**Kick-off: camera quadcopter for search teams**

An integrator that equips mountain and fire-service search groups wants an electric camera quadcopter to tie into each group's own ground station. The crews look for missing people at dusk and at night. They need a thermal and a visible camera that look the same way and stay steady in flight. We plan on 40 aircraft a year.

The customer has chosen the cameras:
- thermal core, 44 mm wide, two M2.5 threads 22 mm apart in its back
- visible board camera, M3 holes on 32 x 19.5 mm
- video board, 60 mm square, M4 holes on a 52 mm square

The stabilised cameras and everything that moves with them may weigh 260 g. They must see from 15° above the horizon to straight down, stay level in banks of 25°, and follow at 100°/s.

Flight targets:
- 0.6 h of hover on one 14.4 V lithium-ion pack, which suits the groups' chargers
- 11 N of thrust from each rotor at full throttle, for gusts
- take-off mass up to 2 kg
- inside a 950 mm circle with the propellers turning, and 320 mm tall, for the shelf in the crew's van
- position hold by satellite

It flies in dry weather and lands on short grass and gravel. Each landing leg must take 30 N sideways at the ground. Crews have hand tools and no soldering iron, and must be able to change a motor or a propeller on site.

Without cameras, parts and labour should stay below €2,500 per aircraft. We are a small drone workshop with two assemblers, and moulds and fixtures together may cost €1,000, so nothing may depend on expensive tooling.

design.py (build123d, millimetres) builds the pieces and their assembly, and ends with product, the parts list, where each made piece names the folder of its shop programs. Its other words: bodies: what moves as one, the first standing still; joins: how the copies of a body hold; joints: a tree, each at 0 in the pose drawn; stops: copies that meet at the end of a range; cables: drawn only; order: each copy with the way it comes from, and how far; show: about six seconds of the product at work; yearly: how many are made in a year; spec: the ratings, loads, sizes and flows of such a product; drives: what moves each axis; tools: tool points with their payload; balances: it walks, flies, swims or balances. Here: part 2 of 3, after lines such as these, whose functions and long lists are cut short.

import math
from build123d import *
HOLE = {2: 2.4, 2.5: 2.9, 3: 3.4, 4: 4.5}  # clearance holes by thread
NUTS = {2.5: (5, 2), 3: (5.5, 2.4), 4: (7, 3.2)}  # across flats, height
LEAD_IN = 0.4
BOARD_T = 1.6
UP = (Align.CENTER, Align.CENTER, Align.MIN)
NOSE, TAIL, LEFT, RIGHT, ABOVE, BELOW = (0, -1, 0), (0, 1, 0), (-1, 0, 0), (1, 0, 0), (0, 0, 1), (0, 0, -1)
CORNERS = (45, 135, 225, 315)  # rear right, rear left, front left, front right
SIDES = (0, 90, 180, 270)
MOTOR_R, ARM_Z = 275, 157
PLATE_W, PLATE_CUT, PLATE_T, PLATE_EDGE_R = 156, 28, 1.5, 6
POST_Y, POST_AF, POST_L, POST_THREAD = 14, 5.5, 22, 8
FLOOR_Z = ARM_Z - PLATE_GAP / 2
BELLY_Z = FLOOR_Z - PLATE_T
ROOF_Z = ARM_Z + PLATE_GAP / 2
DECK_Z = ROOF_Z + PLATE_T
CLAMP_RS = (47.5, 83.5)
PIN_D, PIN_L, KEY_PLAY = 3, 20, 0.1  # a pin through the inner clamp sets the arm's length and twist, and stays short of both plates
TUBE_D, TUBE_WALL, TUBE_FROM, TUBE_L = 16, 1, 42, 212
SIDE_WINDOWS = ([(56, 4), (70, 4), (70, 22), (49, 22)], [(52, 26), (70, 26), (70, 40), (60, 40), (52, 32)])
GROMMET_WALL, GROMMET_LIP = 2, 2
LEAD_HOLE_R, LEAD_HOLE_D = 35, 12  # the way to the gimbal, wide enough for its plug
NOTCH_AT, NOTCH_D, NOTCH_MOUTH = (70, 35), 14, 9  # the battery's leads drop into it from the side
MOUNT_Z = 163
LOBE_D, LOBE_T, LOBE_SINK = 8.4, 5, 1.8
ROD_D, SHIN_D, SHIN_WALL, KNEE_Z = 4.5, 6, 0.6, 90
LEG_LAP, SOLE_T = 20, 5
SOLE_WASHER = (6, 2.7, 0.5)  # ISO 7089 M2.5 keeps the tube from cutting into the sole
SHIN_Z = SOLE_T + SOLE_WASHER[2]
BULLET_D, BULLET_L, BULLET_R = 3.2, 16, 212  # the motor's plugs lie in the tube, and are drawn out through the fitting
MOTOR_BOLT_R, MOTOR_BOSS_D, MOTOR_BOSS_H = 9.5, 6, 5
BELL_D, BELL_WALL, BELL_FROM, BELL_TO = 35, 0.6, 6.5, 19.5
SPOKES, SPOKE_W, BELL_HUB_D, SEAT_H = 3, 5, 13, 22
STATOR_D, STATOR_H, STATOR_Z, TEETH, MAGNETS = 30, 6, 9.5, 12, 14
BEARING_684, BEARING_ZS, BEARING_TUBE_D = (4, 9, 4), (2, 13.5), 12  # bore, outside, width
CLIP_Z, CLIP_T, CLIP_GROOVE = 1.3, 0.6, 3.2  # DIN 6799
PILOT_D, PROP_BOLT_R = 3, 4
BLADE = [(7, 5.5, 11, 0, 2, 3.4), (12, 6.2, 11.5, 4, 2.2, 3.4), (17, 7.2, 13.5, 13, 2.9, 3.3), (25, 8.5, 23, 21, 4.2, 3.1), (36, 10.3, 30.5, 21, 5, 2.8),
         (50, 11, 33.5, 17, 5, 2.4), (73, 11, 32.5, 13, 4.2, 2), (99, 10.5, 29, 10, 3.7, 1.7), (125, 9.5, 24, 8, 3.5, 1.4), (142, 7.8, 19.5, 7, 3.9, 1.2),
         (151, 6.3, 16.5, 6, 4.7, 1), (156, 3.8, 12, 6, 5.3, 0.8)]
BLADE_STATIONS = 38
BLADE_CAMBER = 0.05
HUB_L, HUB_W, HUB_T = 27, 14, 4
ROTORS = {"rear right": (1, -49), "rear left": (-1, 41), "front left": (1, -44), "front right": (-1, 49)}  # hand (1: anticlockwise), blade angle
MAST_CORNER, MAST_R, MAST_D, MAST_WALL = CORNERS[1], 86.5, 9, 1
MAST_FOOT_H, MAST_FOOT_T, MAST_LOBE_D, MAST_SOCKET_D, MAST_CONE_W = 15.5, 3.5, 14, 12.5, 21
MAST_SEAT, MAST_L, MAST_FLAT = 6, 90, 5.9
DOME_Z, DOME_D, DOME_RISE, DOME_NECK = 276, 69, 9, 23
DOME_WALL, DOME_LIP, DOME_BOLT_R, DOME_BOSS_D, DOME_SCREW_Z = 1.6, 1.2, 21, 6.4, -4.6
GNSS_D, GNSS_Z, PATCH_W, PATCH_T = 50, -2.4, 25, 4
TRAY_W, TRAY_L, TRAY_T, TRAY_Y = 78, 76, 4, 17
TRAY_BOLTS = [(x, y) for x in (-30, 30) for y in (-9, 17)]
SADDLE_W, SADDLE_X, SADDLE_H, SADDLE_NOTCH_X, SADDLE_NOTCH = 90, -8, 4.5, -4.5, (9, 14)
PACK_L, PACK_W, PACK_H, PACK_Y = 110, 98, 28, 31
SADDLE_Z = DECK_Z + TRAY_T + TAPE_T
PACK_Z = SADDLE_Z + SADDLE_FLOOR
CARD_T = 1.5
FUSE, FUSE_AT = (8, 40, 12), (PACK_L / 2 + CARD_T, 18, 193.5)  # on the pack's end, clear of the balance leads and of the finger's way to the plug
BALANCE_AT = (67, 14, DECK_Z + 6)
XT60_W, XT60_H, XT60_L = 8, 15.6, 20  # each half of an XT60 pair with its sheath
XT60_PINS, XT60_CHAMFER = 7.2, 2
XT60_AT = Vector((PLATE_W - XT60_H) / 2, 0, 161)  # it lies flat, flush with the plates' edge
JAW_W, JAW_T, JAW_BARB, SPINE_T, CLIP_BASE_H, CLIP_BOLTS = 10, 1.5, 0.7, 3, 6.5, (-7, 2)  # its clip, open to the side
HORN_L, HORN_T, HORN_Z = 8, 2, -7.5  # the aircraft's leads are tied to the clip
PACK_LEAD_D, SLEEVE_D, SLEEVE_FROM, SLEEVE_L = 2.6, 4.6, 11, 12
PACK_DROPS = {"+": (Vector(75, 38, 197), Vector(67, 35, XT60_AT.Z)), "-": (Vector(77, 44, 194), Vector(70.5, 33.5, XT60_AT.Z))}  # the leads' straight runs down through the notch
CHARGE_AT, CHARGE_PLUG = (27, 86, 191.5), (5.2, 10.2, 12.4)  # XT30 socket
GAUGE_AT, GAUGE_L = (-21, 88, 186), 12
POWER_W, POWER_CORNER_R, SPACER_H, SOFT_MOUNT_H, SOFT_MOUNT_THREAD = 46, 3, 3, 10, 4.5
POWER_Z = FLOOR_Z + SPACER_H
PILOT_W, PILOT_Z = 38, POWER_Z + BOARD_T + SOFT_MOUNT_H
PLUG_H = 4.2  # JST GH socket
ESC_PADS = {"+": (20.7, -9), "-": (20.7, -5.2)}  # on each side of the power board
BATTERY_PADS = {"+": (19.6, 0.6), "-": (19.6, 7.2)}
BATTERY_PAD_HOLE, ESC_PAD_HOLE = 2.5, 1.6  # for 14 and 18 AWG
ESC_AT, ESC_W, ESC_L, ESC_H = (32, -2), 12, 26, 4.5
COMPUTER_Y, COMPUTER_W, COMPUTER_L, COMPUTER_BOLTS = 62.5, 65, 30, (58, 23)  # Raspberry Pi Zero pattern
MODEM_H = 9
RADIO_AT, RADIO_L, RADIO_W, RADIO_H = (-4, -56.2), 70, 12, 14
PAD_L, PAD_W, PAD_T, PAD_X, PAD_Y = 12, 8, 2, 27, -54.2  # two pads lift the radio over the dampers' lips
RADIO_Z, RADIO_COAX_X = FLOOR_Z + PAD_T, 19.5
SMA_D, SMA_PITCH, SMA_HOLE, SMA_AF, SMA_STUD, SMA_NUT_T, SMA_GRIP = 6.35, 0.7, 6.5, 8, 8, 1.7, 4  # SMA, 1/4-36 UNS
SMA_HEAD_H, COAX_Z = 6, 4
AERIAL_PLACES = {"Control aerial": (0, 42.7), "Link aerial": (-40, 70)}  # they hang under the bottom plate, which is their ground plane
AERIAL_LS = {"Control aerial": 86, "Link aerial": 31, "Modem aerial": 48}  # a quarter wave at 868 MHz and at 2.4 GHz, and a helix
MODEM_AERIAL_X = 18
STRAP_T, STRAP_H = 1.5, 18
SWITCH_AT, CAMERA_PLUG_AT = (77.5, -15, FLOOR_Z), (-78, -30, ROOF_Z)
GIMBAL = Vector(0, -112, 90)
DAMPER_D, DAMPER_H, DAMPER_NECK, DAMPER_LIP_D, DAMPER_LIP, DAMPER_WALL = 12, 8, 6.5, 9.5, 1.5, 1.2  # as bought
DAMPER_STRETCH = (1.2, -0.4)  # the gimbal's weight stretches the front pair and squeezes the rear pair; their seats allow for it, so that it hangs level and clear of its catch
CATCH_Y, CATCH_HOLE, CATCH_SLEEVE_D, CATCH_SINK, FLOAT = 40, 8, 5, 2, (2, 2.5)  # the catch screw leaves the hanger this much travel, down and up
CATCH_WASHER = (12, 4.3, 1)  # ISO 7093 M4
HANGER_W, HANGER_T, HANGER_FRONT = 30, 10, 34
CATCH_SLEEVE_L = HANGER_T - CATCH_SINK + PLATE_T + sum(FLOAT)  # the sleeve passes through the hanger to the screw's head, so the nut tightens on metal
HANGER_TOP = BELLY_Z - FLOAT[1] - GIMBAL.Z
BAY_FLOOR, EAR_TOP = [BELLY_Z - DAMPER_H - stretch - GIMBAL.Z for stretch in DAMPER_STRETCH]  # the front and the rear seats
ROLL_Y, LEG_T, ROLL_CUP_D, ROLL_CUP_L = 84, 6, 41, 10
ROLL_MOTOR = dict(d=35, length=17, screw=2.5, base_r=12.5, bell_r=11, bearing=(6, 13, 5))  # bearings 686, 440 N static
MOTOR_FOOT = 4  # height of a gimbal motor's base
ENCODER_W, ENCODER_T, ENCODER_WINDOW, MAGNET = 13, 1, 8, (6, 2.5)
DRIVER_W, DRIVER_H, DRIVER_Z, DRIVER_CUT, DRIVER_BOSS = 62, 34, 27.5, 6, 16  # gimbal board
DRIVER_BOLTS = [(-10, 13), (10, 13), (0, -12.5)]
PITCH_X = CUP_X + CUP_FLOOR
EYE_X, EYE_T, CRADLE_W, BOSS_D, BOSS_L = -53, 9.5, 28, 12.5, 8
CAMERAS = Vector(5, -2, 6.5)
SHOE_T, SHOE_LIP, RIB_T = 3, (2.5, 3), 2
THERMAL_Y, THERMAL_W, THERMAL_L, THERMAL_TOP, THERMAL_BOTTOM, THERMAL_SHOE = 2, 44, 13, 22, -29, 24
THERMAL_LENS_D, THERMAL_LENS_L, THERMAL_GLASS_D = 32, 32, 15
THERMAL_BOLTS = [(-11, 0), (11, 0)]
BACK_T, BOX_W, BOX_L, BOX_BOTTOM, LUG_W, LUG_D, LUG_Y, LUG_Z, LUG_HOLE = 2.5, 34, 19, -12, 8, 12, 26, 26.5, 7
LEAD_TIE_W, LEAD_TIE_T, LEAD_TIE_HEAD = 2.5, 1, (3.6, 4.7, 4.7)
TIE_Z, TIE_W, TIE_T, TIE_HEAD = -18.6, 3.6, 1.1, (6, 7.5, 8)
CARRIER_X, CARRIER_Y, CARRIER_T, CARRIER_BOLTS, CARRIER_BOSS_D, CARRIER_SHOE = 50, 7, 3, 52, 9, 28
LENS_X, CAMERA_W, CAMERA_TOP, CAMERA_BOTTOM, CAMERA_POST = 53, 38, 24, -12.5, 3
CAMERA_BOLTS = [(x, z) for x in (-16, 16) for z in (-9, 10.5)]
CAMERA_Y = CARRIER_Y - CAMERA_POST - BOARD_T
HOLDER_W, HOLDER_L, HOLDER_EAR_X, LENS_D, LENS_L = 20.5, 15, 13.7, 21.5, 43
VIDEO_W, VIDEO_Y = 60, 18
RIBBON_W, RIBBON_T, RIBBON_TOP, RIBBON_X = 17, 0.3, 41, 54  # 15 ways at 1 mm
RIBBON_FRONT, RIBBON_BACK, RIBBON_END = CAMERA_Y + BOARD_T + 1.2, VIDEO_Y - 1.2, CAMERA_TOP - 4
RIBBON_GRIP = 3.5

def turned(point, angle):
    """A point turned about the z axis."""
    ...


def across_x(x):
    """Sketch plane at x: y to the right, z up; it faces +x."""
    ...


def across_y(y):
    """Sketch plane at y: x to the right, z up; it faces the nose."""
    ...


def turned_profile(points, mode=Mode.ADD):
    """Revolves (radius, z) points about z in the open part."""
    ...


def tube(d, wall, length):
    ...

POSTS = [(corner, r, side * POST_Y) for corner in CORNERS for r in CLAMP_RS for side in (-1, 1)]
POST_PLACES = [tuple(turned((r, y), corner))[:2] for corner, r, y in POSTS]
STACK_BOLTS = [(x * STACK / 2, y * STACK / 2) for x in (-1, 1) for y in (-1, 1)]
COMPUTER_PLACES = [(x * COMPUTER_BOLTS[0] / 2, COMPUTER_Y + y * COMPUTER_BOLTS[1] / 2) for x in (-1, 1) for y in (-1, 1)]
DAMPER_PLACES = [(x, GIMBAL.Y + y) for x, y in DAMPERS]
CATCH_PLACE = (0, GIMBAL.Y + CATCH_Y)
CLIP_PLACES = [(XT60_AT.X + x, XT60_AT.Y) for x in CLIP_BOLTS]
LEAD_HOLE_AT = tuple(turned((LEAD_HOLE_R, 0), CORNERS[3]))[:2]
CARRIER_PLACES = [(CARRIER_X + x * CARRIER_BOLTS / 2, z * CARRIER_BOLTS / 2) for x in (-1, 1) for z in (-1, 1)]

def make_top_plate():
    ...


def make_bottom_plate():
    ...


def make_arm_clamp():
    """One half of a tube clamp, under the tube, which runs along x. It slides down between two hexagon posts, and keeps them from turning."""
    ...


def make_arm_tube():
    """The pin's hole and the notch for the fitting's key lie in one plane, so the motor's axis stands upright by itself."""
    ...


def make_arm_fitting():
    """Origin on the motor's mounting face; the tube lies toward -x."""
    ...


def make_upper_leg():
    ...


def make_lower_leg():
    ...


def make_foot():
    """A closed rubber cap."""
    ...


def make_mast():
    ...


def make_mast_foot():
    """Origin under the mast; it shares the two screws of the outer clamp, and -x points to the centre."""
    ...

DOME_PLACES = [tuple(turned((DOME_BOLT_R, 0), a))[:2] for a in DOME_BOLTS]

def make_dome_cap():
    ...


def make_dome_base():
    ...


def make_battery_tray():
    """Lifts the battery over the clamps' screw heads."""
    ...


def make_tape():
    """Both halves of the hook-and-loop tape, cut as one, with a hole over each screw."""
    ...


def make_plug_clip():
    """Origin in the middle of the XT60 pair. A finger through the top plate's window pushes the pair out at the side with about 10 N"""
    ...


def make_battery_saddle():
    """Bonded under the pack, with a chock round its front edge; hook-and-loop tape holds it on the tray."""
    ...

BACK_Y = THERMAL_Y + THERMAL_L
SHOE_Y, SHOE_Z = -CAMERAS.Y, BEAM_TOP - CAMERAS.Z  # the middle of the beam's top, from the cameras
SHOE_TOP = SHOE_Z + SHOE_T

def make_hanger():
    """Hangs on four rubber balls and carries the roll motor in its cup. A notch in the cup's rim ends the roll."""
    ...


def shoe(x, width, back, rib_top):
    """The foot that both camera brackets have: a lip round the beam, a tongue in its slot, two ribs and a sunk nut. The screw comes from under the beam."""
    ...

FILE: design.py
def make_camera_carrier():
    """Carries the board camera on four posts in front, and the video board on four bosses behind."""
    half, edge = CARRIER_BOLTS / 2, (CARRIER_BOLTS + CARRIER_BOSS_D) / 2
    with BuildPart() as carrier:
        add(shoe(LENS_X - 1, CARRIER_SHOE, SHOE_Y + CRADLE_W / 2, THERMAL_BOTTOM))
        with BuildSketch(across_y(CARRIER_Y)):
            with Locations((CARRIER_X, 0)):
                Polygon((-half, -edge), (half, -edge), (edge, -half), (edge, half), (half - 4, half), (half - 4, 18), (-11, 18), (-half + 3, half + 3),
                        (-half - 2, half - 3), (-17, 10), (-17, -3), (-half, -12), align=None)
            with Locations((LENS_X - 1, SHOE_TOP)):
                Rectangle(CARRIER_SHOE, -half - SHOE_TOP, align=(Align.CENTER, Align.MIN))
            with Locations((LENS_X, 0)):  # behind the camera's board
                Circle(10, mode=Mode.SUBTRACT)
        extrude(amount=-CARRIER_T)
        with BuildSketch(across_y(CARRIER_Y)):  # two ribs spread from the shoe
            for side in (-1, 1):
                root, tip = Vector(LENS_X - 1 + side * (CARRIER_SHOE - RIB_T) / 2, THERMAL_BOTTOM), Vector(CARRIER_X + side * (half - 2), CAMERA_BOTTOM - 3)
                SlotCenterPoint((root + tip) / 2, tip, RIB_T)
        extrude(amount=RIB_T / 2)
        with BuildSketch(across_y(CARRIER_Y)), Locations(*CARRIER_PLACES):
            Circle(CARRIER_BOSS_D / 2)
        extrude(amount=CARRIER_Y - VIDEO_Y)
        with BuildSketch(across_y(CARRIER_Y)), Locations((LENS_X, 0)), Locations(*CAMERA_BOLTS):
            Circle(3)
        extrude(amount=CAMERA_POST)
        with BuildSketch(across_y(VIDEO_Y)):
            with Locations(*CARRIER_PLACES):
                Circle(HOLE[4] / 2)
            with Locations((LENS_X, 0)), Locations(*CAMERA_BOLTS):
                Circle(HOLE[3] / 2)
        extrude(amount=VIDEO_Y, mode=Mode.SUBTRACT)
    return carrier.part


# ---------------------------------------------------------------- circuit boards
def make_power_board():
    with BuildPart() as board:
        with BuildSketch():
            RectangleRounded(POWER_W, POWER_W, POWER_CORNER_R)
            with Locations(*STACK_BOLTS):
                Circle(1.6, mode=Mode.SUBTRACT)
            with Locations(*BATTERY_PADS.values()):
                Circle(BATTERY_PAD_HOLE / 2, mode=Mode.SUBTRACT)
            with PolarLocations(0, len(SIDES)), Locations(*ESC_PADS.values()):
                Circle(ESC_PAD_HOLE / 2, mode=Mode.SUBTRACT)
        extrude(amount=BOARD_T)
    return board.part


DRIVER_OUTLINE = [(DRIVER_CUT - DRIVER_W / 2, -DRIVER_H / 2), (DRIVER_W / 2 - DRIVER_CUT, -DRIVER_H / 2), (DRIVER_W / 2, DRIVER_CUT - DRIVER_H / 2),
                  (DRIVER_W / 2, DRIVER_H / 2), (-DRIVER_W / 2, DRIVER_H / 2), (-DRIVER_W / 2, DRIVER_CUT - DRIVER_H / 2)]


def make_gimbal_board():
    with BuildPart() as board:
        with BuildSketch():
            Polygon(*DRIVER_OUTLINE, align=None)
            with Locations(*DRIVER_BOLTS):
                Circle(1.1, mode=Mode.SUBTRACT)
        extrude(amount=BOARD_T)
    return board.part


# ---------------------------------------------------------------- bought: rotor motor and propeller
def make_motor_base():
    bore, outside, width = BEARING_684
    with BuildPart() as base:
        with BuildSketch(Plane.XY.offset(MOTOR_BOSS_H)):
            Circle(MOTOR_BOLT_R + MOTOR_BOSS_D / 2 - 0.3)
            with PolarLocations(MOTOR_BOLT_R - 0.8, 4):
                SlotOverall(7, 3.4, rotation=90, mode=Mode.SUBTRACT)
        extrude(amount=-1.5)
        with PolarLocations(MOTOR_BOLT_R, 4, CORNERS[0]):
            Cylinder(MOTOR_BOSS_D / 2, MOTOR_BOSS_H, align=UP)
            Hole(1.5)
        low, high = BEARING_ZS[0], BEARING_ZS[1] + width
        with Locations((0, 0, low)):
            Cylinder(BEARING_TUBE_D / 2, high - low, align=UP)
        Hole(outside / 2 - 0.7)
        with Locations(*[(0, 0, z) for z in BEARING_ZS]):
            Cylinder(outside / 2, width, align=UP, mode=Mode.SUBTRACT)
    return base.part


def stator_sketch(d, bore):
    """Lamination with twelve hammer-headed teeth."""
    with BuildSketch() as sheet:
        Circle(d / 2)
        Circle(d / 2 - 1, mode=Mode.SUBTRACT)
        with PolarLocations(d / 2, TEETH, 180 / TEETH):
            Rectangle(4, 1.4, mode=Mode.SUBTRACT)
        with PolarLocations(d / 2 - 0.5, TEETH):
            Rectangle((d - bore) / 2 - 1, d / 16, align=(Align.MAX, Align.CENTER))
        Circle(bore / 2 + 1.4)
        Circle(bore / 2, mode=Mode.SUBTRACT)
    return sheet.sketch


def make_motor_stator():
    with BuildPart() as stator:
        extrude(Pos(0, 0, STATOR_Z) * stator_sketch(STATOR_D, BEARING_TUBE_D), STATOR_H)
    return stator.part


def make_motor_windings():
    """Twelve coils round the teeth, joined underneath."""
    inner, outer = BEARING_TUBE_D / 2 + 2, STATOR_D / 2 - 1.4
    with BuildPart() as coils:
        with BuildSketch(across_x(inner)), Locations((0, STATOR_Z + STATOR_H / 2)):
            SlotOverall(STATOR_H + 3.8, 3.9, rotation=90)
            Rectangle(STATOR_D / 16, STATOR_H, mode=Mode.SUBTRACT)
        coil = extrude(amount=outer - inner, mode=Mode.PRIVATE)
        with PolarLocations(0, TEETH):
            add(coil)
        with BuildSketch(Plane.XY.offset(STATOR_Z - 2.4)):
            Circle(inner + 3)
            Circle(inner + 1, mode=Mode.SUBTRACT)
        extrude(amount=1.2)
    return coils.part


def make_bearing(bore, outside, width):
    return tube(outside, (outside - bore) / 2 - 0.02, width)


def make_motor_bell():
    with BuildPart() as bell:
        with BuildSketch(Plane.XY.offset(BELL_FROM)):
            Circle(BELL_D / 2)
            Circle(BELL_D / 2 - BELL_WALL, mode=Mode.SUBTRACT)
        extrude(amount=BELL_TO - BELL_FROM)
        with BuildPart():
            turned_profile([(0, BELL_TO - 0.5), (BELL_D / 2, BELL_TO - 0.5), (BELL_D / 2, BELL_TO + 0.4), (BELL_D / 2 - 1, BELL_TO + 1.2), (0, SEAT_H - 0.4)])
            with BuildSketch(), PolarLocations(0, SPOKES):
                Polygon((0, -SPOKE_W), (BELL_D / 2 - 4, -SPOKE_W / 2), (BELL_D, -SPOKE_W / 2), (BELL_D, SPOKE_W / 2), (BELL_D / 2 - 4, SPOKE_W / 2), (0, SPOKE_W), align=None)
            extrude(amount=SEAT_H, mode=Mode.INTERSECT)
        with Locations((0, 0, SEAT_H - HUB_T)):
            Cylinder(BELL_HUB_D / 2, HUB_T, align=UP)
        Hole(BEARING_684[0] / 2)
        with PolarLocations(PROP_BOLT_R, 4, 45):
            Hole(1.25)
    return bell.part


def magnet_sketch(d, stator_d):
    """Steel ring with its fourteen magnets."""
    with BuildSketch() as ring:
        Circle(d / 2)
        Circle(stator_d / 2 + 0.25, mode=Mode.SUBTRACT)
        with PolarLocations(stator_d / 2, MAGNETS):
            Rectangle(2.6, 1.2, mode=Mode.SUBTRACT)
    return ring.sketch


def make_motor_magnets():
    with BuildPart() as ring:
        extrude(Pos(0, 0, BELL_FROM + 1) * magnet_sketch(BELL_D - 2 * BELL_WALL, STATOR_D), BELL_TO - BELL_FROM - 1.5)
    return ring.part


def make_motor_shaft():
    r, top = BEARING_684[0] / 2, BEARING_ZS[1] + BEARING_684[2]
    with BuildPart() as shaft:
        turned_profile([(0, 0.5), (r, 0.5), (r, CLIP_Z), (CLIP_GROOVE / 2, CLIP_Z), (CLIP_GROOVE / 2, CLIP_Z + CLIP_T), (r, CLIP_Z + CLIP_T), (r, top + 0.05), (r + 0.6, top + 0.05),
                        (r + 0.6, SEAT_H - HUB_T), (r, SEAT_H - HUB_T), (r, SEAT_H), (PILOT_D / 2 - 0.02, SEAT_H), (PILOT_D / 2 - 0.02, SEAT_H + HUB_T), (PILOT_D / 2 - LEAD_IN, SEAT_H + HUB_T + LEAD_IN), (0, SEAT_H + HUB_T + LEAD_IN)])
    return shaft.part


def make_motor_clip():
    with BuildPart() as clip:
        with BuildSketch(Plane.XY.offset(CLIP_Z)):
            Circle(CLIP_GROOVE)
            Circle(CLIP_GROOVE / 2, mode=Mode.SUBTRACT)
            Rectangle(2 * CLIP_GROOVE, 2.6, align=(Align.MIN, Align.CENTER), mode=Mode.SUBTRACT)
        extrude(amount=CLIP_T)
    return clip.part


def aerofoil(radius, ahead, chord, angle, height, thickness):
    """One section of a blade that lies along x, with its leading edge toward +y."""
    along = Vector(0, -math.cos(math.radians(angle)), -math.sin(math.radians(angle)))
    up, nose = Vector(0, along.Z, -along.Y), Vector(radius, ahead, height)
    camber = BLADE_CAMBER * chord * math.tanh((radius / HUB_L) ** 3)
    skins = []
    for side in (1, -1):
        steps = (0, 0.02, 0.08, 0.2, 0.4, 0.6, 0.8, 0.93, 1)
        skins.append([nose + along * chord * u + up * (4 * camber * u * (1 - u) + side * thickness * (1.2 * math.sqrt(u) * (1 - u) + 0.07 * u)) for u in steps])
    skin = Edge.make_spline(skins[0][::-1] + skins[1][1:], parameters=list(range(2 * len(steps) - 1)))
    return Face(Wire([skin, Edge.make_line(skins[1][-1], skins[0][-1])]))


def blade_rows():
    """The blade's rows at even steps of the radius, on smooth curves through the given ones."""
    rates = [[(v - u) / (b[0] - a[0]) for u, v in zip(a, b)] for a, b in zip(BLADE, BLADE[1:])]
    slopes = [rates[0], *([2 * p * q / (p + q) if p * q > 0 else 0 for p, q in zip(a, b)] for a, b in zip(rates, rates[1:])), rates[-1]]
    for n in range(BLADE_STATIONS):
        radius = BLADE[0][0] + (BLADE[-1][0] - BLADE[0][0]) * n / (BLADE_STATIONS - 1)
        k = max(i for i, row in enumerate(BLADE[:-1]) if row[0] <= radius)
        step = BLADE[k + 1][0] - BLADE[k][0]
        t = (radius - BLADE[k][0]) / step
        yield [a + (b - a) * t * t * (3 - 2 * t) + step * t * (1 - t) * ((1 - t) * p - t * q) for a, b, p, q in zip(BLADE[k], BLADE[k + 1], slopes[k], slopes[k + 1])]


def make_propeller_ccw():
    with BuildPart() as propeller:
        with BuildSketch():
            Ellipse(HUB_L / 2, HUB_W / 2)
        extrude(amount=HUB_T)
        fillet(propeller.edges().sort_by(Axis.Z)[-1], 1.2)
        blade = loft([aerofoil(*row) for row in blade_rows()], mode=Mode.PRIVATE)
        with PolarLocations(0, 2):
            add(blade)
        Hole(PILOT_D / 2)
        with GridLocations(2 * PROP_BOLT_R, 0, 2, 1):
            Hole(1.35)
    return propeller.part


def make_propeller_cw():
    return mirror(make_propeller_ccw(), Plane.XZ)


# ---------------------------------------------------------------- bought: gimbal motors, axis z from the base
def make_gimbal_motor_base(d, length, screw, base_r, bell_r, bearing):
    bore, outside, width = bearing
    with BuildPart() as base:
        Cylinder(d / 2, MOTOR_FOOT, align=UP)
        chamfer(base.edges().sort_by(Axis.Z)[0], LEAD_IN)
        Cylinder(outside / 2 + 1, length - MOTOR_FOOT, align=UP)
        Hole(outside / 2 - 0.6)
        with Locations((0, 0, 0), (0, 0, length - MOTOR_FOOT - width)):
            Cylinder(outside / 2, width, align=UP, mode=Mode.SUBTRACT)
        with PolarLocations(base_r, 4, 45):
            Hole(screw / 2)
    return base.part


def make_gimbal_motor_stator(d, length, bearing, **_):
    with BuildPart() as stator:
        extrude(Pos(0, 0, MOTOR_FOOT + 1) * stator_sketch(d - 5, bearing[1] + 2), length - 2 * MOTOR_FOOT - 1.5)
    return stator.part


def make_gimbal_motor_bell(d, length, screw, base_r, bell_r, bearing, magnet=False):
    """Bell with its magnets and shaft; the roll motor has the encoder's magnet on the shaft's tail."""
    with BuildPart() as bell:
        extrude(Pos(0, 0, MOTOR_FOOT + 0.5) * magnet_sketch(d, d - 5), length - MOTOR_FOOT - 1.5)
        with Locations((0, 0, length - MOTOR_FOOT + 0.2)):
            Cylinder(d / 2, MOTOR_FOOT - 0.2, align=UP)
        chamfer(bell.edges().sort_by(Axis.Z)[-1], LEAD_IN)
        with Locations((0, 0, -0.1 if magnet else 0.2)):
            Cylinder(bearing[0] / 2, length - 1, align=UP)
        if magnet:
            with Locations((0, 0, -0.1 - MAGNET[1])):
                Cylinder(MAGNET[0] / 2, MAGNET[1], align=UP)
        with Locations((0, 0, length)), PolarLocations(bell_r, 4, 45):
            Hole(screw / 2, MOTOR_FOOT - 0.3)
    return bell.part


def make_encoder():
    with BuildPart() as encoder:
        Box(ENCODER_W, ENCODER_W, ENCODER_T, align=(Align.CENTER, Align.CENTER, Align.MAX))
        Box(5, 4, 1.5, align=UP)
    return encoder.part


def make_magnet():
    with BuildPart() as magnet:
        Cylinder(MAGNET[0] / 2, MAGNET[1], align=UP)
    return magnet.part


# ---------------------------------------------------------------- bought: cameras, from the thermal camera's axis
def make_thermal_camera():
    half = THERMAL_W / 2
    with BuildPart() as camera:
        with BuildSketch(across_y(BACK_Y)) as face:
            side = [(13, THERMAL_BOTTOM), (half, THERMAL_BOTTOM + 8), (half, THERMAL_TOP - 5.5), (half - 5.5, THERMAL_TOP)]
            Polygon(*side, *[(-x, z) for x, z in side[::-1]], align=None)
            fillet(face.vertices(), 2)
        extrude(amount=THERMAL_L)
        chamfer(camera.faces().sort_by(Axis.Y)[0].edges(), 0.6)
        r, front = THERMAL_LENS_D / 2, THERMAL_Y - THERMAL_LENS_L
        with BuildSketch():  # lens barrel with its lock ring and focus ring
            Polygon((0, THERMAL_Y), (r + 0.5, THERMAL_Y), (r + 0.5, THERMAL_Y - 6), (r - 1, THERMAL_Y - 6.5), (r - 1, THERMAL_Y - 9), (r, THERMAL_Y - 9.5), (r, front + 13), (r - 0.8, front + 12.5),
                    (r - 0.8, front + 11), (r, front + 10.5), (r, front + 1.5), (r - 1.5, front), (r - 4, front), (r - 4.5, front + 1.5), (r - 6, front + 1.5), (THERMAL_GLASS_D / 2, front + 4),
                    (THERMAL_GLASS_D / 2, front + 6), (0, front + 6), align=None)
        revolve(axis=Axis.Y)
        with Locations((0, BACK_Y, 0)):
            Box(12, 8, 6)  # socket
        with BuildSketch(across_y(BACK_Y)), Locations(*THERMAL_BOLTS):
            Circle(1.25)
        extrude(amount=5, mode=Mode.SUBTRACT)
    return camera.part


def lens_glass(d, y):
    """A convex glass that faces the nose, its back at y."""
    with BuildPart() as glass:
        with BuildSketch():
            with BuildLine():
                Polyline((0, y - 3.5), (0, y), (d / 2, y), (d / 2, y - 1.5))
                TangentArc((0, y - 3.5), (d / 2, y - 1.5), tangent=(1, 0))
            make_face()
        revolve(axis=Axis.Y)
    return glass.part


def make_thermal_glass():
    return lens_glass(THERMAL_GLASS_D, THERMAL_Y - THERMAL_LENS_L + 6)


def make_camera_tie():
    """Two ties, head to tail, round the thermal camera and its bracket."""
    half = THERMAL_W / 2
    hull = [(half, THERMAL_Y), (half, BACK_Y), (BOX_W / 2, BACK_Y + BACK_T), (-BOX_W / 2, BACK_Y + BACK_T), (-half, BACK_Y), (-half, THERMAL_Y)]
    with BuildPart() as tie:
        with BuildSketch(Plane.XY.offset(TIE_Z)):
            Polygon(*hull, align=None)
            offset(amount=TIE_T)
            Polygon(*hull, align=None, mode=Mode.SUBTRACT)
        extrude(amount=TIE_W / 2, both=True)
        with BuildPart() as heads:
            with Locations((-half - TIE_HEAD[0] / 2 - 0.2, THERMAL_Y + 1, TIE_Z + 1.5), (half + 0.5, THERMAL_Y - TIE_HEAD[1] / 2 - 0.7, TIE_Z + 2.5)):
                Box(*TIE_HEAD)
                fillet(heads.edges(), 0.9)
                with Locations((0, -TIE_HEAD[1] / 2, 0)):
                    Box(2.2, 3, TIE_W + 0.6, mode=Mode.SUBTRACT)
    return tie.part


def make_camera_board():
    with BuildPart() as board:
        with BuildSketch(across_y(CAMERA_Y)):
            with Locations((0, (CAMERA_TOP + CAMERA_BOTTOM) / 2)):
                RectangleRounded(CAMERA_W, CAMERA_TOP - CAMERA_BOTTOM, 2)
            with Locations(*CAMERA_BOLTS):
                Circle(1.6, mode=Mode.SUBTRACT)
            with Locations((-11, 16)):  # tooling hole
                Circle(1.1, mode=Mode.SUBTRACT)
        extrude(amount=-BOARD_T)
        with Locations((RIBBON_X - LENS_X, CAMERA_Y + BOARD_T, CAMERA_TOP)):  # the flat cable's socket
            Box(RIBBON_W + 4, 2.4, 5, align=(Align.CENTER, Align.MIN, Align.MAX))
        with Locations((RIBBON_X - LENS_X, RIBBON_FRONT, CAMERA_TOP)):
            Box(RIBBON_W, RIBBON_T - 0.04, 2 * RIBBON_GRIP, mode=Mode.SUBTRACT)
    return board.part


def make_camera_lens():
    r, front = LENS_D / 2, CAMERA_Y - LENS_L
    with BuildPart() as lens:
        with BuildSketch(across_y(CAMERA_Y)):
            RectangleRounded(HOLDER_W, HOLDER_W, 1)
        extrude(amount=HOLDER_L)
        with BuildSketch(across_y(CAMERA_Y)):
            SlotCenterToCenter(2 * HOLDER_EAR_X, 7.5)
        extrude(amount=7)
        with BuildSketch(across_y(CAMERA_Y - 7)), GridLocations(2 * HOLDER_EAR_X, 0, 2, 1):
            Circle(1.2)
        extrude(amount=-2, mode=Mode.SUBTRACT)
        with BuildSketch(Plane.XY.offset(HOLDER_W / 2)), Locations((0, CAMERA_Y - HOLDER_L / 2)), GridLocations(3.4, 0, 5, 1):
            Rectangle(1.2, HOLDER_L - 3)
        extrude(amount=-0.5, mode=Mode.SUBTRACT)
        with BuildSketch():
            Polygon((0, CAMERA_Y), (r - 0.9, CAMERA_Y), (r - 0.9, front + 18), (r - 2, front + 18), (r - 2, front + 13), (r, front + 12), (r, front + 0.8), (r - 0.8, front),
                    (r - 3.5, front), (r - 3.5, front + 4.5), (0, front + 4.5), align=None)
        revolve(axis=Axis.Y)
        with Locations(Location((0, CAMERA_Y - HOLDER_L - 4, 0), (0, -45, 0))):  # focus lock screw
            Cylinder(1, r + 1, align=UP)
            with Locations((0, 0, r + 1)):
                Cylinder(2, 1.6, align=UP)
    return lens.part


def make_camera_glass():
    return lens_glass(LENS_D - 7, CAMERA_Y - LENS_L + 4.5)


def make_video_board():
    with BuildPart() as board:
        with BuildSketch(across_y(VIDEO_Y)):
            RectangleRounded(VIDEO_W, VIDEO_W, 4)
            with GridLocations(CARRIER_BOLTS, CARRIER_BOLTS, 2, 2):
                Circle(2.15, mode=Mode.SUBTRACT)
        extrude(amount=-BOARD_T)
        with Locations((RIBBON_X - CARRIER_X, VIDEO_Y, RIBBON_END)):
            Box(RIBBON_W + 4, 2.4, 5, align=(Align.CENTER, Align.MAX, Align.MAX))
        with Locations((RIBBON_X - CARRIER_X, RIBBON_BACK, RIBBON_END)):
            Box(RIBBON_W, RIBBON_T - 0.04, 2 * RIBBON_GRIP, mode=Mode.SUBTRACT)
        with Locations((0, VIDEO_Y + BOARD_T, -4)):  # processor and sockets
            Box(16, 1.4, 16, align=(Align.CENTER, Align.MIN, Align.CENTER))
        with Locations((-21, VIDEO_Y + BOARD_T, 13), (-21, VIDEO_Y + BOARD_T, -6)):
            Box(5, PLUG_H, 10, align=(Align.CENTER, Align.MIN, Align.CENTER))
    return board.part


def make_video_chip():
    with BuildPart() as chip:
        with Locations((-20.5, VIDEO_Y, 1)):
            Box(5.5, 1.6, 6, align=(Align.CENTER, Align.MAX, Align.CENTER))
        with Locations((-20.5, VIDEO_Y, -1)), GridLocations(1.9, 0, 3, 1):
            Box(0.7, 0.6, 14, align=(Align.CENTER, Align.MAX, Align.CENTER))
        with Locations((-21, VIDEO_Y, -7.5)):  # its capacitor
            Box(4, 1.2, 2.4, align=(Align.CENTER, Align.MAX, Align.CENTER))
    return chip.part


def make_video_socket():
    with BuildPart() as socket:
        with Locations((-11.5, VIDEO_Y, 23)):
            Box(11, PLUG_H, 4.5, align=(Align.CENTER, Align.MAX, Align.CENTER))
            with Locations((0, -PLUG_H / 2, 2)):
                Box(9, PLUG_H - 1.4, 4, mode=Mode.SUBTRACT)
    return socket.part


def make_flat_cable():
    r = (RIBBON_BACK - RIBBON_FRONT) / 2
    with BuildPart() as ribbon:
        with BuildSketch(across_x(RIBBON_X)):
            with BuildLine():
                Line((RIBBON_FRONT, CAMERA_TOP - RIBBON_GRIP), (RIBBON_FRONT, RIBBON_TOP - r))
                ThreePointArc((RIBBON_FRONT, RIBBON_TOP - r), (RIBBON_FRONT + r, RIBBON_TOP), (RIBBON_BACK, RIBBON_TOP - r))
                Line((RIBBON_BACK, RIBBON_TOP - r), (RIBBON_BACK, RIBBON_END - RIBBON_GRIP))
            trace(line_width=RIBBON_T)
        extrude(amount=RIBBON_W / 2, both=True)
    return ribbon.part


# ---------------------------------------------------------------- bought: boards, battery and plugs
def make_imu():
    with BuildPart() as imu:
        Box(18, 12, 1, align=UP)
        with Locations((3, 0, 1)):
            Box(4, 4, 1, align=UP)
        with Locations((-5, 0, 1)):
            Box(4.2, 6, 4.2, align=UP)
    return imu.part


def make_autopilot():
    with BuildPart() as pilot:
        with BuildSketch():
            RectangleRounded(PILOT_W, PILOT_W, 3.5)
            with Locations(*STACK_BOLTS):
                Circle(1.6, mode=Mode.SUBTRACT)
        extrude(amount=BOARD_T)
        with Locations((0, 0, BOARD_T)):
            with Locations((-3, 3)):
                Box(14, 14, 1.4, align=UP)  # processor
            with Locations((8, -7), (8, 0), (-2, -9)):
                Box(4, 4, 1, align=UP)  # two inertial sensors and the barometer
            with PolarLocations(PILOT_W / 2 - 2.5, 4), GridLocations(0, 7.6, 1, 3):
                Box(5, 7, PLUG_H, align=UP)
    return pilot.part


def make_speed_controller():
    with BuildPart() as esc:
        Box(ESC_W, ESC_L, ESC_H - 1, align=UP)
        fillet(esc.edges().filter_by(Axis.Y), 1)
        with Locations((0, 5.5, ESC_H - 1)), GridLocations(3.6, 4, 3, 2):
            Box(3.2, 3.2, 1, align=UP)
        with Locations((0, -7.5, ESC_H - 1)):
            Box(ESC_W - 2, 10, 1, align=UP)
    return esc.part


def make_computer():
    with BuildPart() as computer:
        with BuildSketch():
            RectangleRounded(COMPUTER_W, COMPUTER_L, 3)
            with GridLocations(*COMPUTER_BOLTS, 2, 2):
                Circle(1.35, mode=Mode.SUBTRACT)
        extrude(amount=BOARD_T)
        with Locations((9, 1, BOARD_T)):
            Box(28, 24, 3, align=UP)  # heat spreader
        with Locations((-15, 4, BOARD_T)):
            Box(12, 12, 1.4, align=UP)
        with Locations((-15, 2.5 - COMPUTER_L / 2, BOARD_T)):
            Box(18, 5, PLUG_H, align=UP)
        with Locations((COMPUTER_W / 2 - 2.5, 0, BOARD_T)):
            Box(5, 10, PLUG_H, align=UP)
    return computer.part


def make_modem():
    with BuildPart() as modem:
        with BuildSketch():
            RectangleRounded(COMPUTER_W, COMPUTER_L, 3)
            with GridLocations(*COMPUTER_BOLTS, 2, 2):
                Circle(1.35, mode=Mode.SUBTRACT)
        extrude(amount=BOARD_T)
        with BuildSketch(Plane.XY.offset(BOARD_T)):
            RectangleRounded(48, COMPUTER_L - 2, 1.5)  # shield and heat spreader
        extrude(amount=MODEM_H - BOARD_T)
        with BuildSketch(Plane.XY.offset(MODEM_H)), GridLocations(4, 0, 11, 1):
            Rectangle(2, COMPUTER_L)
        extrude(amount=-2.5, mode=Mode.SUBTRACT)
        with Locations((COMPUTER_W / 2 - 2.5, 0, BOARD_T)):
            Box(5, 10, PLUG_H, align=UP)
        with Locations((MODEM_AERIAL_X, 0, BOARD_T)):  # SMA socket
            Cylinder(SMA_AF / 2, MODEM_H - BOARD_T, align=UP)
            Cylinder(SMA_D / 2, MODEM_H - BOARD_T + SMA_GRIP + 1, align=UP)
    return modem.part


def make_radio():
    with BuildPart() as radio:
        with BuildSketch():
            SlotOverall(RADIO_L, RADIO_W)
        extrude(amount=RADIO_H)
        fillet(radio.edges().group_by(Axis.Z)[-1], 2)
        with Locations((RADIO_COAX_X, 1.5 - RADIO_W / 2, 0)):  # the coaxial lead's socket
            Box(3, 3, PAD_T - 0.2, align=(Align.CENTER, Align.CENTER, Align.MAX))
    return radio.part


def make_radio_pad():
    with BuildPart() as pad:
        Box(PAD_L, PAD_W, PAD_T, align=UP)
    return pad.part


def make_aerial_socket():
    """A right-angle SMA bulkhead socket; its head stands on z = 0."""
    with BuildPart() as socket:
        with BuildSketch():
            RegularPolygon(SMA_AF / 2, 6, major_radius=False)
        extrude(amount=SMA_NUT_T)
        Box(SMA_HEAD_H - 1, SMA_HEAD_H - 1, SMA_HEAD_H, align=UP)
        Cylinder(SMA_D / 2, SMA_STUD, align=(Align.CENTER, Align.CENTER, Align.MAX))
    return socket.part


def make_aerial_nut():
    with BuildPart() as nut:
        with BuildSketch():
            RegularPolygon(SMA_AF / 2, 6, major_radius=False)
            Circle(SMA_D / 2, mode=Mode.SUBTRACT)
        extrude(amount=SMA_NUT_T)
    return nut.part


def make_aerial(length):
    """A rubber whip on its SMA coupling nut."""
    with BuildPart() as aerial:
        turned_profile([(0, SMA_GRIP), (SMA_D / 2, SMA_GRIP), (SMA_D / 2, 0), (SMA_AF / 2, 0), (SMA_AF / 2, 10), (2.8, 14), (2.2, length), (0, length)])
        fillet(aerial.edges().sort_by(Axis.Z)[-1], 2)
    return aerial.part


def make_radio_strap():
    with BuildPart() as strap:
        with BuildSketch():
            SlotOverall(RADIO_L + 2 * STRAP_T, RADIO_W + 2 * STRAP_T)
            SlotOverall(RADIO_L, RADIO_W, mode=Mode.SUBTRACT)
        extrude(amount=STRAP_H)
    return strap.part


def make_receiver():
    with BuildPart() as receiver:
        with BuildSketch():
            Circle(GNSS_D / 2)
            with Locations(*DOME_PLACES):
                Circle(1.25, mode=Mode.SUBTRACT)
        extrude(amount=BOARD_T)
        with BuildSketch(Plane.XY.offset(BOARD_T)):
            RectangleRounded(PATCH_W, PATCH_W, 2)
        extrude(amount=PATCH_T)
        Box(8, 4.2, 3, align=(Align.CENTER, Align.CENTER, Align.MAX))
    return receiver.part


def make_battery():
    with BuildPart() as pack:
        with BuildSketch(Plane.YZ), Locations((0, PACK_H / 2)):
            SlotOverall(PACK_W, PACK_H)
        extrude(amount=PACK_L / 2, both=True)
        fillet(pack.faces().filter_by(Axis.X).edges(), 2.5)
    return pack.part


def make_battery_card():
    with BuildPart() as card:
        with BuildSketch(across_x(PACK_L / 2)), Locations((0, PACK_H / 2)):
            SlotOverall(PACK_W - 14, PACK_H - 9)
        extrude(amount=CARD_T)
    return card.part


def make_battery_fuse():
    """In its cover, on the pack's end card; the positive lead leaves from its outer face."""
    with BuildPart() as fuse:
        Box(*FUSE, align=(Align.MIN, Align.CENTER, Align.CENTER))
        fillet(fuse.edges().filter_by(Axis.X), 1)
    return fuse.part


def make_balance_plug():
    """JST XH, five ways at 2.5."""
    with BuildPart() as plug:
        Box(8, 14.8, 4.2, align=(Align.MIN, Align.CENTER, Align.CENTER))
        with Locations((8, 0, 0)), GridLocations(0, 2.5, 1, 5):
            Box(6, 1.2, 1.2, mode=Mode.SUBTRACT)
    return plug.part


def make_gauge_plug():
    with BuildPart() as plug:
        Box(7, 4.4, GAUGE_L)
        fillet(plug.edges().filter_by(Axis.Z), 0.6)
    return plug.part


def make_xt60(socket):
    """One half of the XT60 pair, lying flat with its bevelled side outward; the halves meet at y = 0 and the plug's nose enters the socket."""
    with BuildPart() as half:
        with BuildSketch(Plane.XZ) as shell:
            Rectangle(XT60_H, XT60_W)
            chamfer(shell.vertices().group_by(Axis.X)[-1], XT60_CHAMFER)
        extrude(amount=XT60_L if socket else -XT60_L)
        with BuildSketch(Plane.XZ) as nose:
            Rectangle(XT60_H - 2, XT60_W - 2)
            chamfer(nose.vertices().group_by(Axis.X)[-1], 1.5)
        extrude(amount=7, mode=Mode.SUBTRACT if socket else Mode.ADD)
    return half.part


def make_charge_plug():
    with BuildPart() as plug:
        Box(*CHARGE_PLUG)
        chamfer(plug.edges().filter_by(Axis.Z).group_by(Axis.Y)[-1], 1.2)
    return plug.part


def make_lead_tie(width, height):
    """A cable tie drawn round a bundle that runs along y, with its head at -x."""
    with BuildPart() as tie:
        with BuildSketch(Plane.XZ):
            Rectangle(width, height)
            offset(amount=LEAD_TIE_T)
            Rectangle(width, height, mode=Mode.SUBTRACT)
        extrude(amount=LEAD_TIE_W / 2, both=True)
        with Locations((-width / 2, 0, 0)):
            Box(*LEAD_TIE_HEAD, align=(Align.MAX, Align.CENTER, Align.CENTER))
    return tie.part

def make_safety_switch():
    with BuildPart() as switch:
        Box(11, 9, 5.5, align=UP)
        fillet(switch.edges().filter_by(Axis.Z), 1)
        with Locations((2.5, 0, 5.5)):
            Cylinder(2, 1, align=UP)
    return switch.part


def make_camera_plug():
    with BuildPart() as plug:
        Box(11, 12, 6, align=(Align.CENTER, Align.CENTER, Align.MAX))
        fillet(plug.edges().filter_by(Axis.Y), 0.8)
    return plug.part


# ---------------------------------------------------------------- bought: fasteners
def drive(top, across_flats, depth):
    """Sinks a hexagon socket into the head of the open part."""
    with BuildSketch(Plane.XY.offset(top)) as socket:
        RegularPolygon(across_flats / 2, 6, major_radius=False)
    extrude(socket.sketch, -depth, mode=Mode.SUBTRACT)


def shank(d, length):
    return [(0, -length), (0.38 * d, -length), (d / 2, 0.12 * d - length)]


def make_cap_screw(d, length):
    head, key = {2: (3.8, 1.5), 2.5: (4.5, 2), 3: (5.5, 2.5), 4: (7, 3)}[d]
    with BuildPart() as screw:
        turned_profile([*shank(d, length), (d / 2, 0), (head / 2, 0), (head / 2, 0.9 * d), (head / 2 - 0.1 * d, d), (0, d)])
        drive(d, key, 0.55 * d)
    return screw.part


def make_button_screw(d, length):
    head, height, key = {2.5: (4.7, 1.4, 1.5), 3: (5.7, 1.65, 2)}[d]
    with BuildPart() as screw:
        with BuildSketch(Plane.XZ):
            with BuildLine():
                Polyline((0.4 * d + 0.1, height), (0, height), *shank(d, length), (d / 2, 0), (head / 2, 0), (head / 2, 0.15 * height))
                RadiusArc((head / 2, 0.15 * height), (0.4 * d + 0.1, height), -0.55 * head)
            make_face()
        revolve(axis=Axis.Z)
        drive(height, key, 0.65 * height)
    return screw.part


def make_countersunk_screw(d, length):
    with BuildPart() as screw:
        turned_profile([*shank(d, length), (d / 2, -0.62 * d), (1.12 * d, 0), (0, 0)])
        drive(0, {3: 2, 4: 2.5}[d], 0.4 * d)
    return screw.part


def make_pan_screw(d, length):
    head, height = {2: (4, 1.6), 2.2: (4.2, 1.8), 2.5: (5, 2.1), 3: (5.6, 2.4), 4: (8, 3.1)}[d]
    with BuildPart() as screw:
        turned_profile([*shank(d, length), (d / 2, 0), (head / 2, 0), (head / 2, height), (0, height)])
        fillet(screw.edges().sort_by(Axis.Z)[-1], 0.55 * height)
        with Locations((0, 0, height)), PolarLocations(0, 2, angular_range=180):
            Box(0.5 * head, 0.22 * d, height, mode=Mode.SUBTRACT)
    return screw.part


def make_nut(d):
    across_flats, height = NUTS[d]
    with BuildPart() as part:
        with BuildSketch():
            RegularPolygon(across_flats / 2, 6, major_radius=False)
            Circle(d / 2, mode=Mode.SUBTRACT)
        extrude(amount=height)
    return part.part


def make_lock_nut(d):
    """ISO 10511, with a nylon ring under its collar."""
    across_flats, height = NUTS[d]
    with BuildPart() as part:
        add(make_nut(d))
        with BuildSketch(Plane.XY.offset(height)):
            Circle(across_flats / 2 - 0.15)
            Circle(d / 2, mode=Mode.SUBTRACT)
        extrude(amount={2.5: 2.75, 3: 4}[d] - height)
        fillet(part.edges().filter_by(GeomType.CIRCLE).group_by(Axis.Z)[-1].sort_by(SortBy.RADIUS)[-1], 0.4)
    return part.part


def make_insert():
    with BuildPart() as insert:
        turned_profile([(1, 0), (1, -3), (1.5, -3), (1.5, 0)])
    return insert.part


def make_washer(d, bore, thickness):
    return tube(d, (d - bore) / 2, thickness)


def make_post():
    with BuildPart() as post:
        with BuildSketch():
            RegularPolygon(POST_AF / 2, 6, major_radius=False, rotation=30)
        extrude(amount=POST_L)
        with Locations((0, 0, 0), (0, 0, POST_L)):
            Cylinder(1.5, 2 * POST_THREAD, mode=Mode.SUBTRACT)
    return post.part


def make_pin():
    with BuildPart() as pin:
        Cylinder(PIN_D / 2, PIN_L, align=UP)
        chamfer(pin.edges().filter_by(GeomType.CIRCLE), LEAD_IN)
    return pin.part


def make_grommet(hole_d, mouth=0):
    """With a mouth, it is cut open toward +x to line a notch."""
    with BuildPart() as grommet:
        bore, hole, flange, lip = hole_d / 2 - GROMMET_WALL, hole_d / 2, hole_d / 2 + GROMMET_WALL, GROMMET_LIP
        turned_profile([(bore, -lip), (flange, -lip), (flange, 0), (hole, 0), (hole, PLATE_T), (flange, PLATE_T), (flange, PLATE_T + lip), (bore, PLATE_T + lip)])
        fillet(grommet.edges().filter_by(GeomType.CIRCLE).group_by(SortBy.RADIUS)[-1], 0.4 * lip)
        if mouth:
            Box(hole_d, mouth, hole_d, align=(Align.MIN, Align.CENTER, Align.CENTER), mode=Mode.SUBTRACT)
    return grommet.part


def make_damper(stretch):
    """A hollow rubber ball about its middle, as loaded, with a neck and a lip at each end."""
    shoulder, neck, lip, bore = (DAMPER_H + stretch) / 2, DAMPER_NECK / 2, DAMPER_LIP_D / 2, DAMPER_NECK / 2 - DAMPER_WALL
    end = [(lip, shoulder), (neck, shoulder), (neck, shoulder + PLATE_T), (lip, shoulder + PLATE_T), (lip - 1, shoulder + PLATE_T + DAMPER_LIP), (bore, shoulder + PLATE_T + DAMPER_LIP),
           (bore, shoulder - DAMPER_WALL), (lip - DAMPER_WALL, shoulder - DAMPER_WALL)]
    with BuildPart() as damper:
        with BuildSketch(Plane.XZ):
            with BuildLine():
                for side in (1, -1):
                    Polyline(*[(r, side * z) for r, z in end])
                for (r, z), belly in ((end[0], DAMPER_D / 2), (end[-1], DAMPER_D / 2 - DAMPER_WALL)):
                    ThreePointArc((r, z), (belly, 0), (r, -z))
            make_face()
        revolve(axis=Axis.Z)
    return damper.part


def make_soft_mount():
    with BuildPart() as mount:
        Cylinder(3, SOFT_MOUNT_H, align=UP)
        with Locations((0, 0, 0), (0, 0, SOFT_MOUNT_H)):
            Cylinder(1.5, 2 * SOFT_MOUNT_THREAD, mode=Mode.SUBTRACT)
    return mount.part


# ---------------------------------------------------------------- assembly
def facing(point, way, x_way=None):
    """A place whose z axis points along way."""
    return Location(Plane(Vector(*point), x_dir=x_way, z_dir=way))


AT_GIMBAL = Pos(GIMBAL)
AT_CAMERAS = AT_GIMBAL * Pos(CAMERAS)
ARMS = [Rot(0, 0, corner) for corner in CORNERS]
MOUNTS = [arm * Pos(MOTOR_R, 0, MOUNT_Z) for arm in ARMS]
AXES = [turned((MOTOR_R, 0, MOUNT_Z), corner) for corner in CORNERS]
PROPS = [Pos(axis) * Pos(0, 0, SEAT_H) * Rot(0, 0, angle) for axis, (hand, angle) in zip(AXES, ROTORS.values())]
BELLS = [Pos(axis) * Rot(0, 0, angle - 90 + 45 * hand) for axis, (hand, angle) in zip(AXES, ROTORS.values())]
MAST_AT = turned((MAST_R, 0), MAST_CORNER)
AT_DOME = Pos(MAST_AT) * Pos(0, 0, DOME_Z)
AT_PACK = Pos(0, PACK_Y, PACK_Z)
AT_ROLL = AT_GIMBAL * facing((0, ROLL_Y, 0), (0, -1, 0), (1, 0, 0))
AT_PITCH = AT_GIMBAL * facing((PITCH_X, 0, 0), (1, 0, 0), (0, 1, 0))
FLIP = Rot(180, 0, 0)
UNDER_MAST = [corner == MAST_CORNER and r == CLAMP_RS[1] for corner, r, y in POSTS]
PLAIN_POSTS = [place for place, mast in zip(POST_PLACES, UNDER_MAST) if not mast]
PHASES = [turned((2.2, 0), angle) for angle in (210, 90, 330)]  # across a tube
HORN_AT = XT60_AT + Vector(-XT60_H / 2 - SPINE_T, -(JAW_W + HORN_L) / 2, HORN_Z)
RIM_TIE_Y, RIM_W, BUNDLE = -33, PLATE_W / 2 - SIDE_WINDOWS[1][1][0], 3  # the cameras' leads are tied under the bottom plate's left rim
SENSOR_BUNDLE = 2.2
SHOE_XS = (0, LENS_X - 1)


def ring(r):
    return [Pos(turned((r, 0), angle)) for angle in CORNERS]


if __name__ == "__main__":
    clamp, arm_tube, fitting, rod, shin, foot = make_arm_clamp(), make_arm_tube(), make_arm_fitting(), make_upper_leg(), make_lower_leg(), make_foot()
    base, stator, windings, bearing = make_motor_base(), make_motor_stator(), make_motor_windings(), make_bearing(*BEARING_684)
    bell, magnets, shaft, clip = make_motor_bell(), make_motor_magnets(), make_motor_shaft(), make_motor_clip()
    ccw, cw, esc, soft_mount, encoder = make_propeller_ccw(), make_propeller_cw(), make_speed_controller(), make_soft_mount(), make_encoder()
    stretched, squeezed = [make_damper(stretch) for stretch in DAMPER_STRETCH]
    frame_screw, belly_screw, clip_screw, m25_screw = make_cap_screw(3, 6), make_button_screw(3, 6), make_pan_screw(2.2, 6.5), make_cap_screw(2.5, 6)
    motor_screw, prop_screw, stack_screw, pilot_screw = make_button_screw(3, 8), make_button_screw(2.5, 8), make_button_screw(3, 10), make_button_screw(3, 5)
    cup_screw, m2_screw, tray_screw, shoe_screw = make_cap_screw(2, 10), make_cap_screw(2, 6), make_countersunk_screw(3, 10), make_pan_screw(4, 10)
    dome_screw, computer_screw, camera_screw, video_screw = make_pan_screw(2.2, 9.5), make_pan_screw(2.5, 14), make_pan_screw(3, 10), make_pan_screw(4, 16)
    nut25, nut3, nut4, spacer3, spacer25, insert = make_lock_nut(2.5), make_lock_nut(3), make_nut(4), tube(6, 1.4, SPACER_H), tube(5, 1.15, SPACER_H), make_insert()
    radio_pad, plain_nut, post, pin, sole_washer, bullet = make_radio_pad(), make_nut(3), make_post(), make_pin(), make_washer(*SOLE_WASHER), tube(BULLET_D, 0.9, BULLET_L)
    roll_bearing, aerial_socket, aerial_nut, sleeve = make_bearing(*ROLL_MOTOR["bearing"]), make_aerial_socket(), make_aerial_nut(), tube(SLEEVE_D, (SLEEVE_D - PACK_LEAD_D) / 2, SLEEVE_L)
    assembly = Compound(children=[
        Pos(0, 0, BELLY_Z) * make_bottom_plate(),  # Bottom plate-1
        Pos(0, 0, ROOF_Z) * make_top_plate(),  # Top plate-1
        *[Rot(0, 0, corner) * Pos(r, y, FLOOR_Z) * post for corner, r, y in POSTS],  # Frame post
        *[Pos(x, y, BELLY_Z) * FLIP * belly_screw for x, y in POST_PLACES],  # Belly screw
        *[Pos(x, y, DECK_Z) * frame_screw for x, y in PLAIN_POSTS],  # Frame screw
        Rot(0, 0, MAST_CORNER) * Pos(CLAMP_RS[1], POST_Y, DECK_Z + MAST_FOOT_T) * make_cap_screw(3, 10),  # Mast screw-1
        Rot(0, 0, MAST_CORNER) * Pos(CLAMP_RS[1], -POST_Y, DECK_Z + MAST_FOOT_T) * tray_screw,  # Flush mast screw-1
        *[arm * Pos(r, 0, ARM_Z) * Rot(turn, 0, 0) * clamp for turn in (0, 180) for arm in ARMS for r in CLAMP_RS],  # Arm clamp
        *[arm * Pos(CLAMP_RS[0], 0, ARM_Z - PIN_L / 2) * pin for arm in ARMS],  # Arm pin
        *[arm * Pos(TUBE_FROM, 0, ARM_Z) * Rot(0, 90, 0) * arm_tube for arm in ARMS],  # Arm tube
        *[mount * fitting for mount in MOUNTS],  # Arm fitting
        *[arm * Pos(MOTOR_R, 0, KNEE_Z - LEG_LAP) * rod for arm in ARMS],  # Upper leg
        *[arm * Pos(MOTOR_R, 0, SHIN_Z) * shin for arm in ARMS],  # Lower leg
        *[arm * Pos(MOTOR_R, 0, 0) * foot for arm in ARMS],  # Foot
        *[arm * Pos(MOTOR_R, 0, SOLE_T) * sole_washer for arm in ARMS],  # Sole washer
        *[arm * facing((BULLET_R, phase.X, ARM_Z + phase.Y), RIGHT) * bullet for arm in ARMS for phase in PHASES],  # Motor plug
        *[mount * base for mount in MOUNTS],  # Motor base
        *[mount * stator for mount in MOUNTS],  # Motor stator
        *[mount * windings for mount in MOUNTS],  # Motor windings
        *[mount * Pos(0, 0, z) * bearing for mount in MOUNTS for z in BEARING_ZS],  # Motor bearing
        *[place * bell for place in BELLS],  # Motor bell
        *[place * magnets for place in BELLS],  # Motor magnets
        *[place * shaft for place in BELLS],  # Motor shaft
        *[place * clip for place in BELLS],  # Motor clip
        *[mount * bolt * Pos(0, 0, LOBE_SINK - LOBE_T) * FLIP * motor_screw for mount in MOUNTS for bolt in ring(MOTOR_BOLT_R)],  # Motor screw
        *[place * ccw for place in PROPS[0::2]],  # Propeller CCW
        *[place * cw for place in PROPS[1::2]],  # Propeller CW
        *[place * Pos(side * PROP_BOLT_R, 0, HUB_T) * prop_screw for place in PROPS for side in (-1, 1)],  # Propeller screw
        Pos(MAST_AT) * Pos(0, 0, DECK_Z) * Rot(0, 0, MAST_CORNER) * make_mast_foot(),  # Mast foot-1
        Pos(MAST_AT) * Pos(0, 0, DECK_Z + MAST_SEAT) * make_mast(),  # Mast-1
        AT_DOME * make_dome_base(),  # Dome base-1
        AT_DOME * make_dome_cap(),  # Dome cap-1
        AT_DOME * Pos(0, 0, GNSS_Z) * make_receiver(),  # Satellite receiver-1
        *[AT_DOME * Pos(x, y, DOME_SCREW_Z) * FLIP * dome_screw for x, y in DOME_PLACES],  # Dome screw
        Pos(0, TRAY_Y, DECK_Z) * make_battery_tray(),  # Battery tray-1
        *[Pos(x, y, DECK_Z + TRAY_T) * tray_screw for x, y in TRAY_BOLTS],  # Tray screw
        *[Pos(x, y, ROOF_Z) * FLIP * nut3 for x, y in TRAY_BOLTS],  # Nut M3
        Pos(0, TRAY_Y, DECK_Z + TRAY_T) * make_tape(),  # Battery tape-1
        Pos(SADDLE_X, TRAY_Y, SADDLE_Z) * make_battery_saddle(),  # Battery saddle-1
        AT_PACK * make_battery(),  # Battery-1
        AT_PACK * make_battery_card(),  # Battery end card-1
        Pos(FUSE_AT) * make_battery_fuse(),  # Battery fuse-1
        Pos(BALANCE_AT) * make_balance_plug(),  # Balance plug-1
        facing(PACK_DROPS["+"][0], PACK_DROPS["+"][1] - PACK_DROPS["+"][0]) * Pos(0, 0, SLEEVE_FROM) * sleeve,  # Lead sleeve-1
        Pos(*NOTCH_AT, ROOF_Z) * make_grommet(NOTCH_D, NOTCH_MOUTH - 2 * GROMMET_WALL),  # Notch grommet-1
        Pos(CHARGE_AT) * make_charge_plug(),  # Charge plug-1
        Pos(GAUGE_AT) * make_gauge_plug(),  # Gauge plug-1
        Pos(XT60_AT) * make_xt60(True),  # Battery socket-1
        Pos(XT60_AT) * make_xt60(False),  # Battery plug-1
        Pos(XT60_AT) * make_plug_clip(),  # Plug clip-1
        *[Pos(x, y, BELLY_Z) * FLIP * clip_screw for x, y in CLIP_PLACES],  # Clip screw
        Pos(HORN_AT) * Pos((HORN_T - PACK_LEAD_D) / 2, 0, 0) * make_lead_tie(HORN_T + PACK_LEAD_D, 2 * PACK_LEAD_D),  # Supply tie-1
        *[Pos(x, y, FLOOR_Z) * spacer3 for x, y in STACK_BOLTS],  # Stack spacer
        Pos(0, 0, POWER_Z) * make_power_board(),  # Power board-1
        *[Pos(x, y, POWER_Z + BOARD_T) * soft_mount for x, y in STACK_BOLTS],  # Soft mount
        *[Pos(x, y, BELLY_Z) * FLIP * stack_screw for x, y in STACK_BOLTS],  # Stack screw
        Pos(0, 0, PILOT_Z) * make_autopilot(),  # Autopilot-1
        *[Pos(x, y, PILOT_Z + BOARD_T) * pilot_screw for x, y in STACK_BOLTS],  # Autopilot screw
        *[Rot(0, 0, side) * Pos(*ESC_AT, FLOOR_Z) * esc for side in SIDES],  # Speed controller
        *[Pos(x, y, FLOOR_Z) * spacer25 for x, y in COMPUTER_PLACES],  # Computer spacer
        Pos(0, COMPUTER_Y, POWER_Z) * make_computer(),  # Computer-1
        *[Pos(x, y, BELLY_Z - SPACER_H) * spacer25 for x, y in COMPUTER_PLACES],  # Computer spacer
        Pos(0, COMPUTER_Y, BELLY_Z - SPACER_H) * FLIP * make_modem(),  # Modem-1
        *[Pos(x, y, BELLY_Z - SPACER_H - BOARD_T) * FLIP * computer_screw for x, y in COMPUTER_PLACES],  # Computer screw
        *[Pos(x, y, POWER_Z + BOARD_T) * nut25 for x, y in COMPUTER_PLACES],  # Computer nut
        *[Pos(RADIO_AT[0] + side * PAD_X, PAD_Y, FLOOR_Z) * radio_pad for side in (-1, 1)],  # Radio pad
        Pos(*RADIO_AT, RADIO_Z) * make_radio(),  # Radio-1
        Pos(*RADIO_AT, RADIO_Z) * make_radio_strap(),  # Radio strap-1
        *[Pos(x, y, FLOOR_Z) * aerial_socket for x, y in AERIAL_PLACES.values()],  # Aerial socket
        *[Pos(x, y, BELLY_Z) * FLIP * aerial_nut for x, y in AERIAL_PLACES.values()],  # Aerial nut
        Pos(*AERIAL_PLACES["Control aerial"], FLOOR_Z - SMA_STUD + SMA_GRIP) * FLIP * make_aerial(AERIAL_LS["Control aerial"]),  # Control aerial-1
        Pos(*AERIAL_PLACES["Link aerial"], FLOOR_Z - SMA_STUD + SMA_GRIP) * FLIP * make_aerial(AERIAL_LS["Link aerial"]),  # Link aerial-1
        Pos(MODEM_AERIAL_X, COMPUTER_Y, BELLY_Z - SPACER_H - MODEM_H - 1) * FLIP * make_aerial(AERIAL_LS["Modem aerial"]),  # Modem aerial-1
        Pos(SWITCH_AT) * make_safety_switch(),  # Safety switch-1
        Pos(CAMERA_PLUG_AT) * make_camera_plug(),  # Camera plug-1
        Pos((RIM_W - PLATE_W) / 2, RIM_TIE_Y, BELLY_Z + (PLATE_T - BUNDLE) / 2) * make_lead_tie(RIM_W, PLATE_T + BUNDLE),  # Rim tie-1
        *[Pos(x, y, (BELLY_Z + GIMBAL.Z + BAY_FLOOR) / 2) * stretched for x, y in DAMPER_PLACES[:2]],  # Damper
        *[Pos(x, y, (BELLY_Z + GIMBAL.Z + EAR_TOP) / 2) * squeezed for x, y in DAMPER_PLACES[2:]],  # Rear damper
        Pos(*LEAD_HOLE_AT, BELLY_Z) * make_grommet(LEAD_HOLE_D),  # Lead grommet-1
        AT_GIMBAL * make_hanger(),  # Hanger-1
        AT_GIMBAL * Pos(0, CATCH_Y, HANGER_TOP - HANGER_T + CATCH_SINK) * FLIP * make_cap_screw(4, 20),  # Hanger screw-1
        AT_GIMBAL * Pos(0, CATCH_Y, HANGER_TOP - HANGER_T + CATCH_SINK) * tube(CATCH_SLEEVE_D, 0.4, CATCH_SLEEVE_L),  # Catch sleeve-1
        Pos(*CATCH_PLACE, FLOOR_Z + FLOAT[0]) * make_washer(*CATCH_WASHER),  # Catch washer-1
        Pos(*CATCH_PLACE, FLOOR_Z + FLOAT[0] + CATCH_WASHER[2]) * nut4,  # White nut M4-1
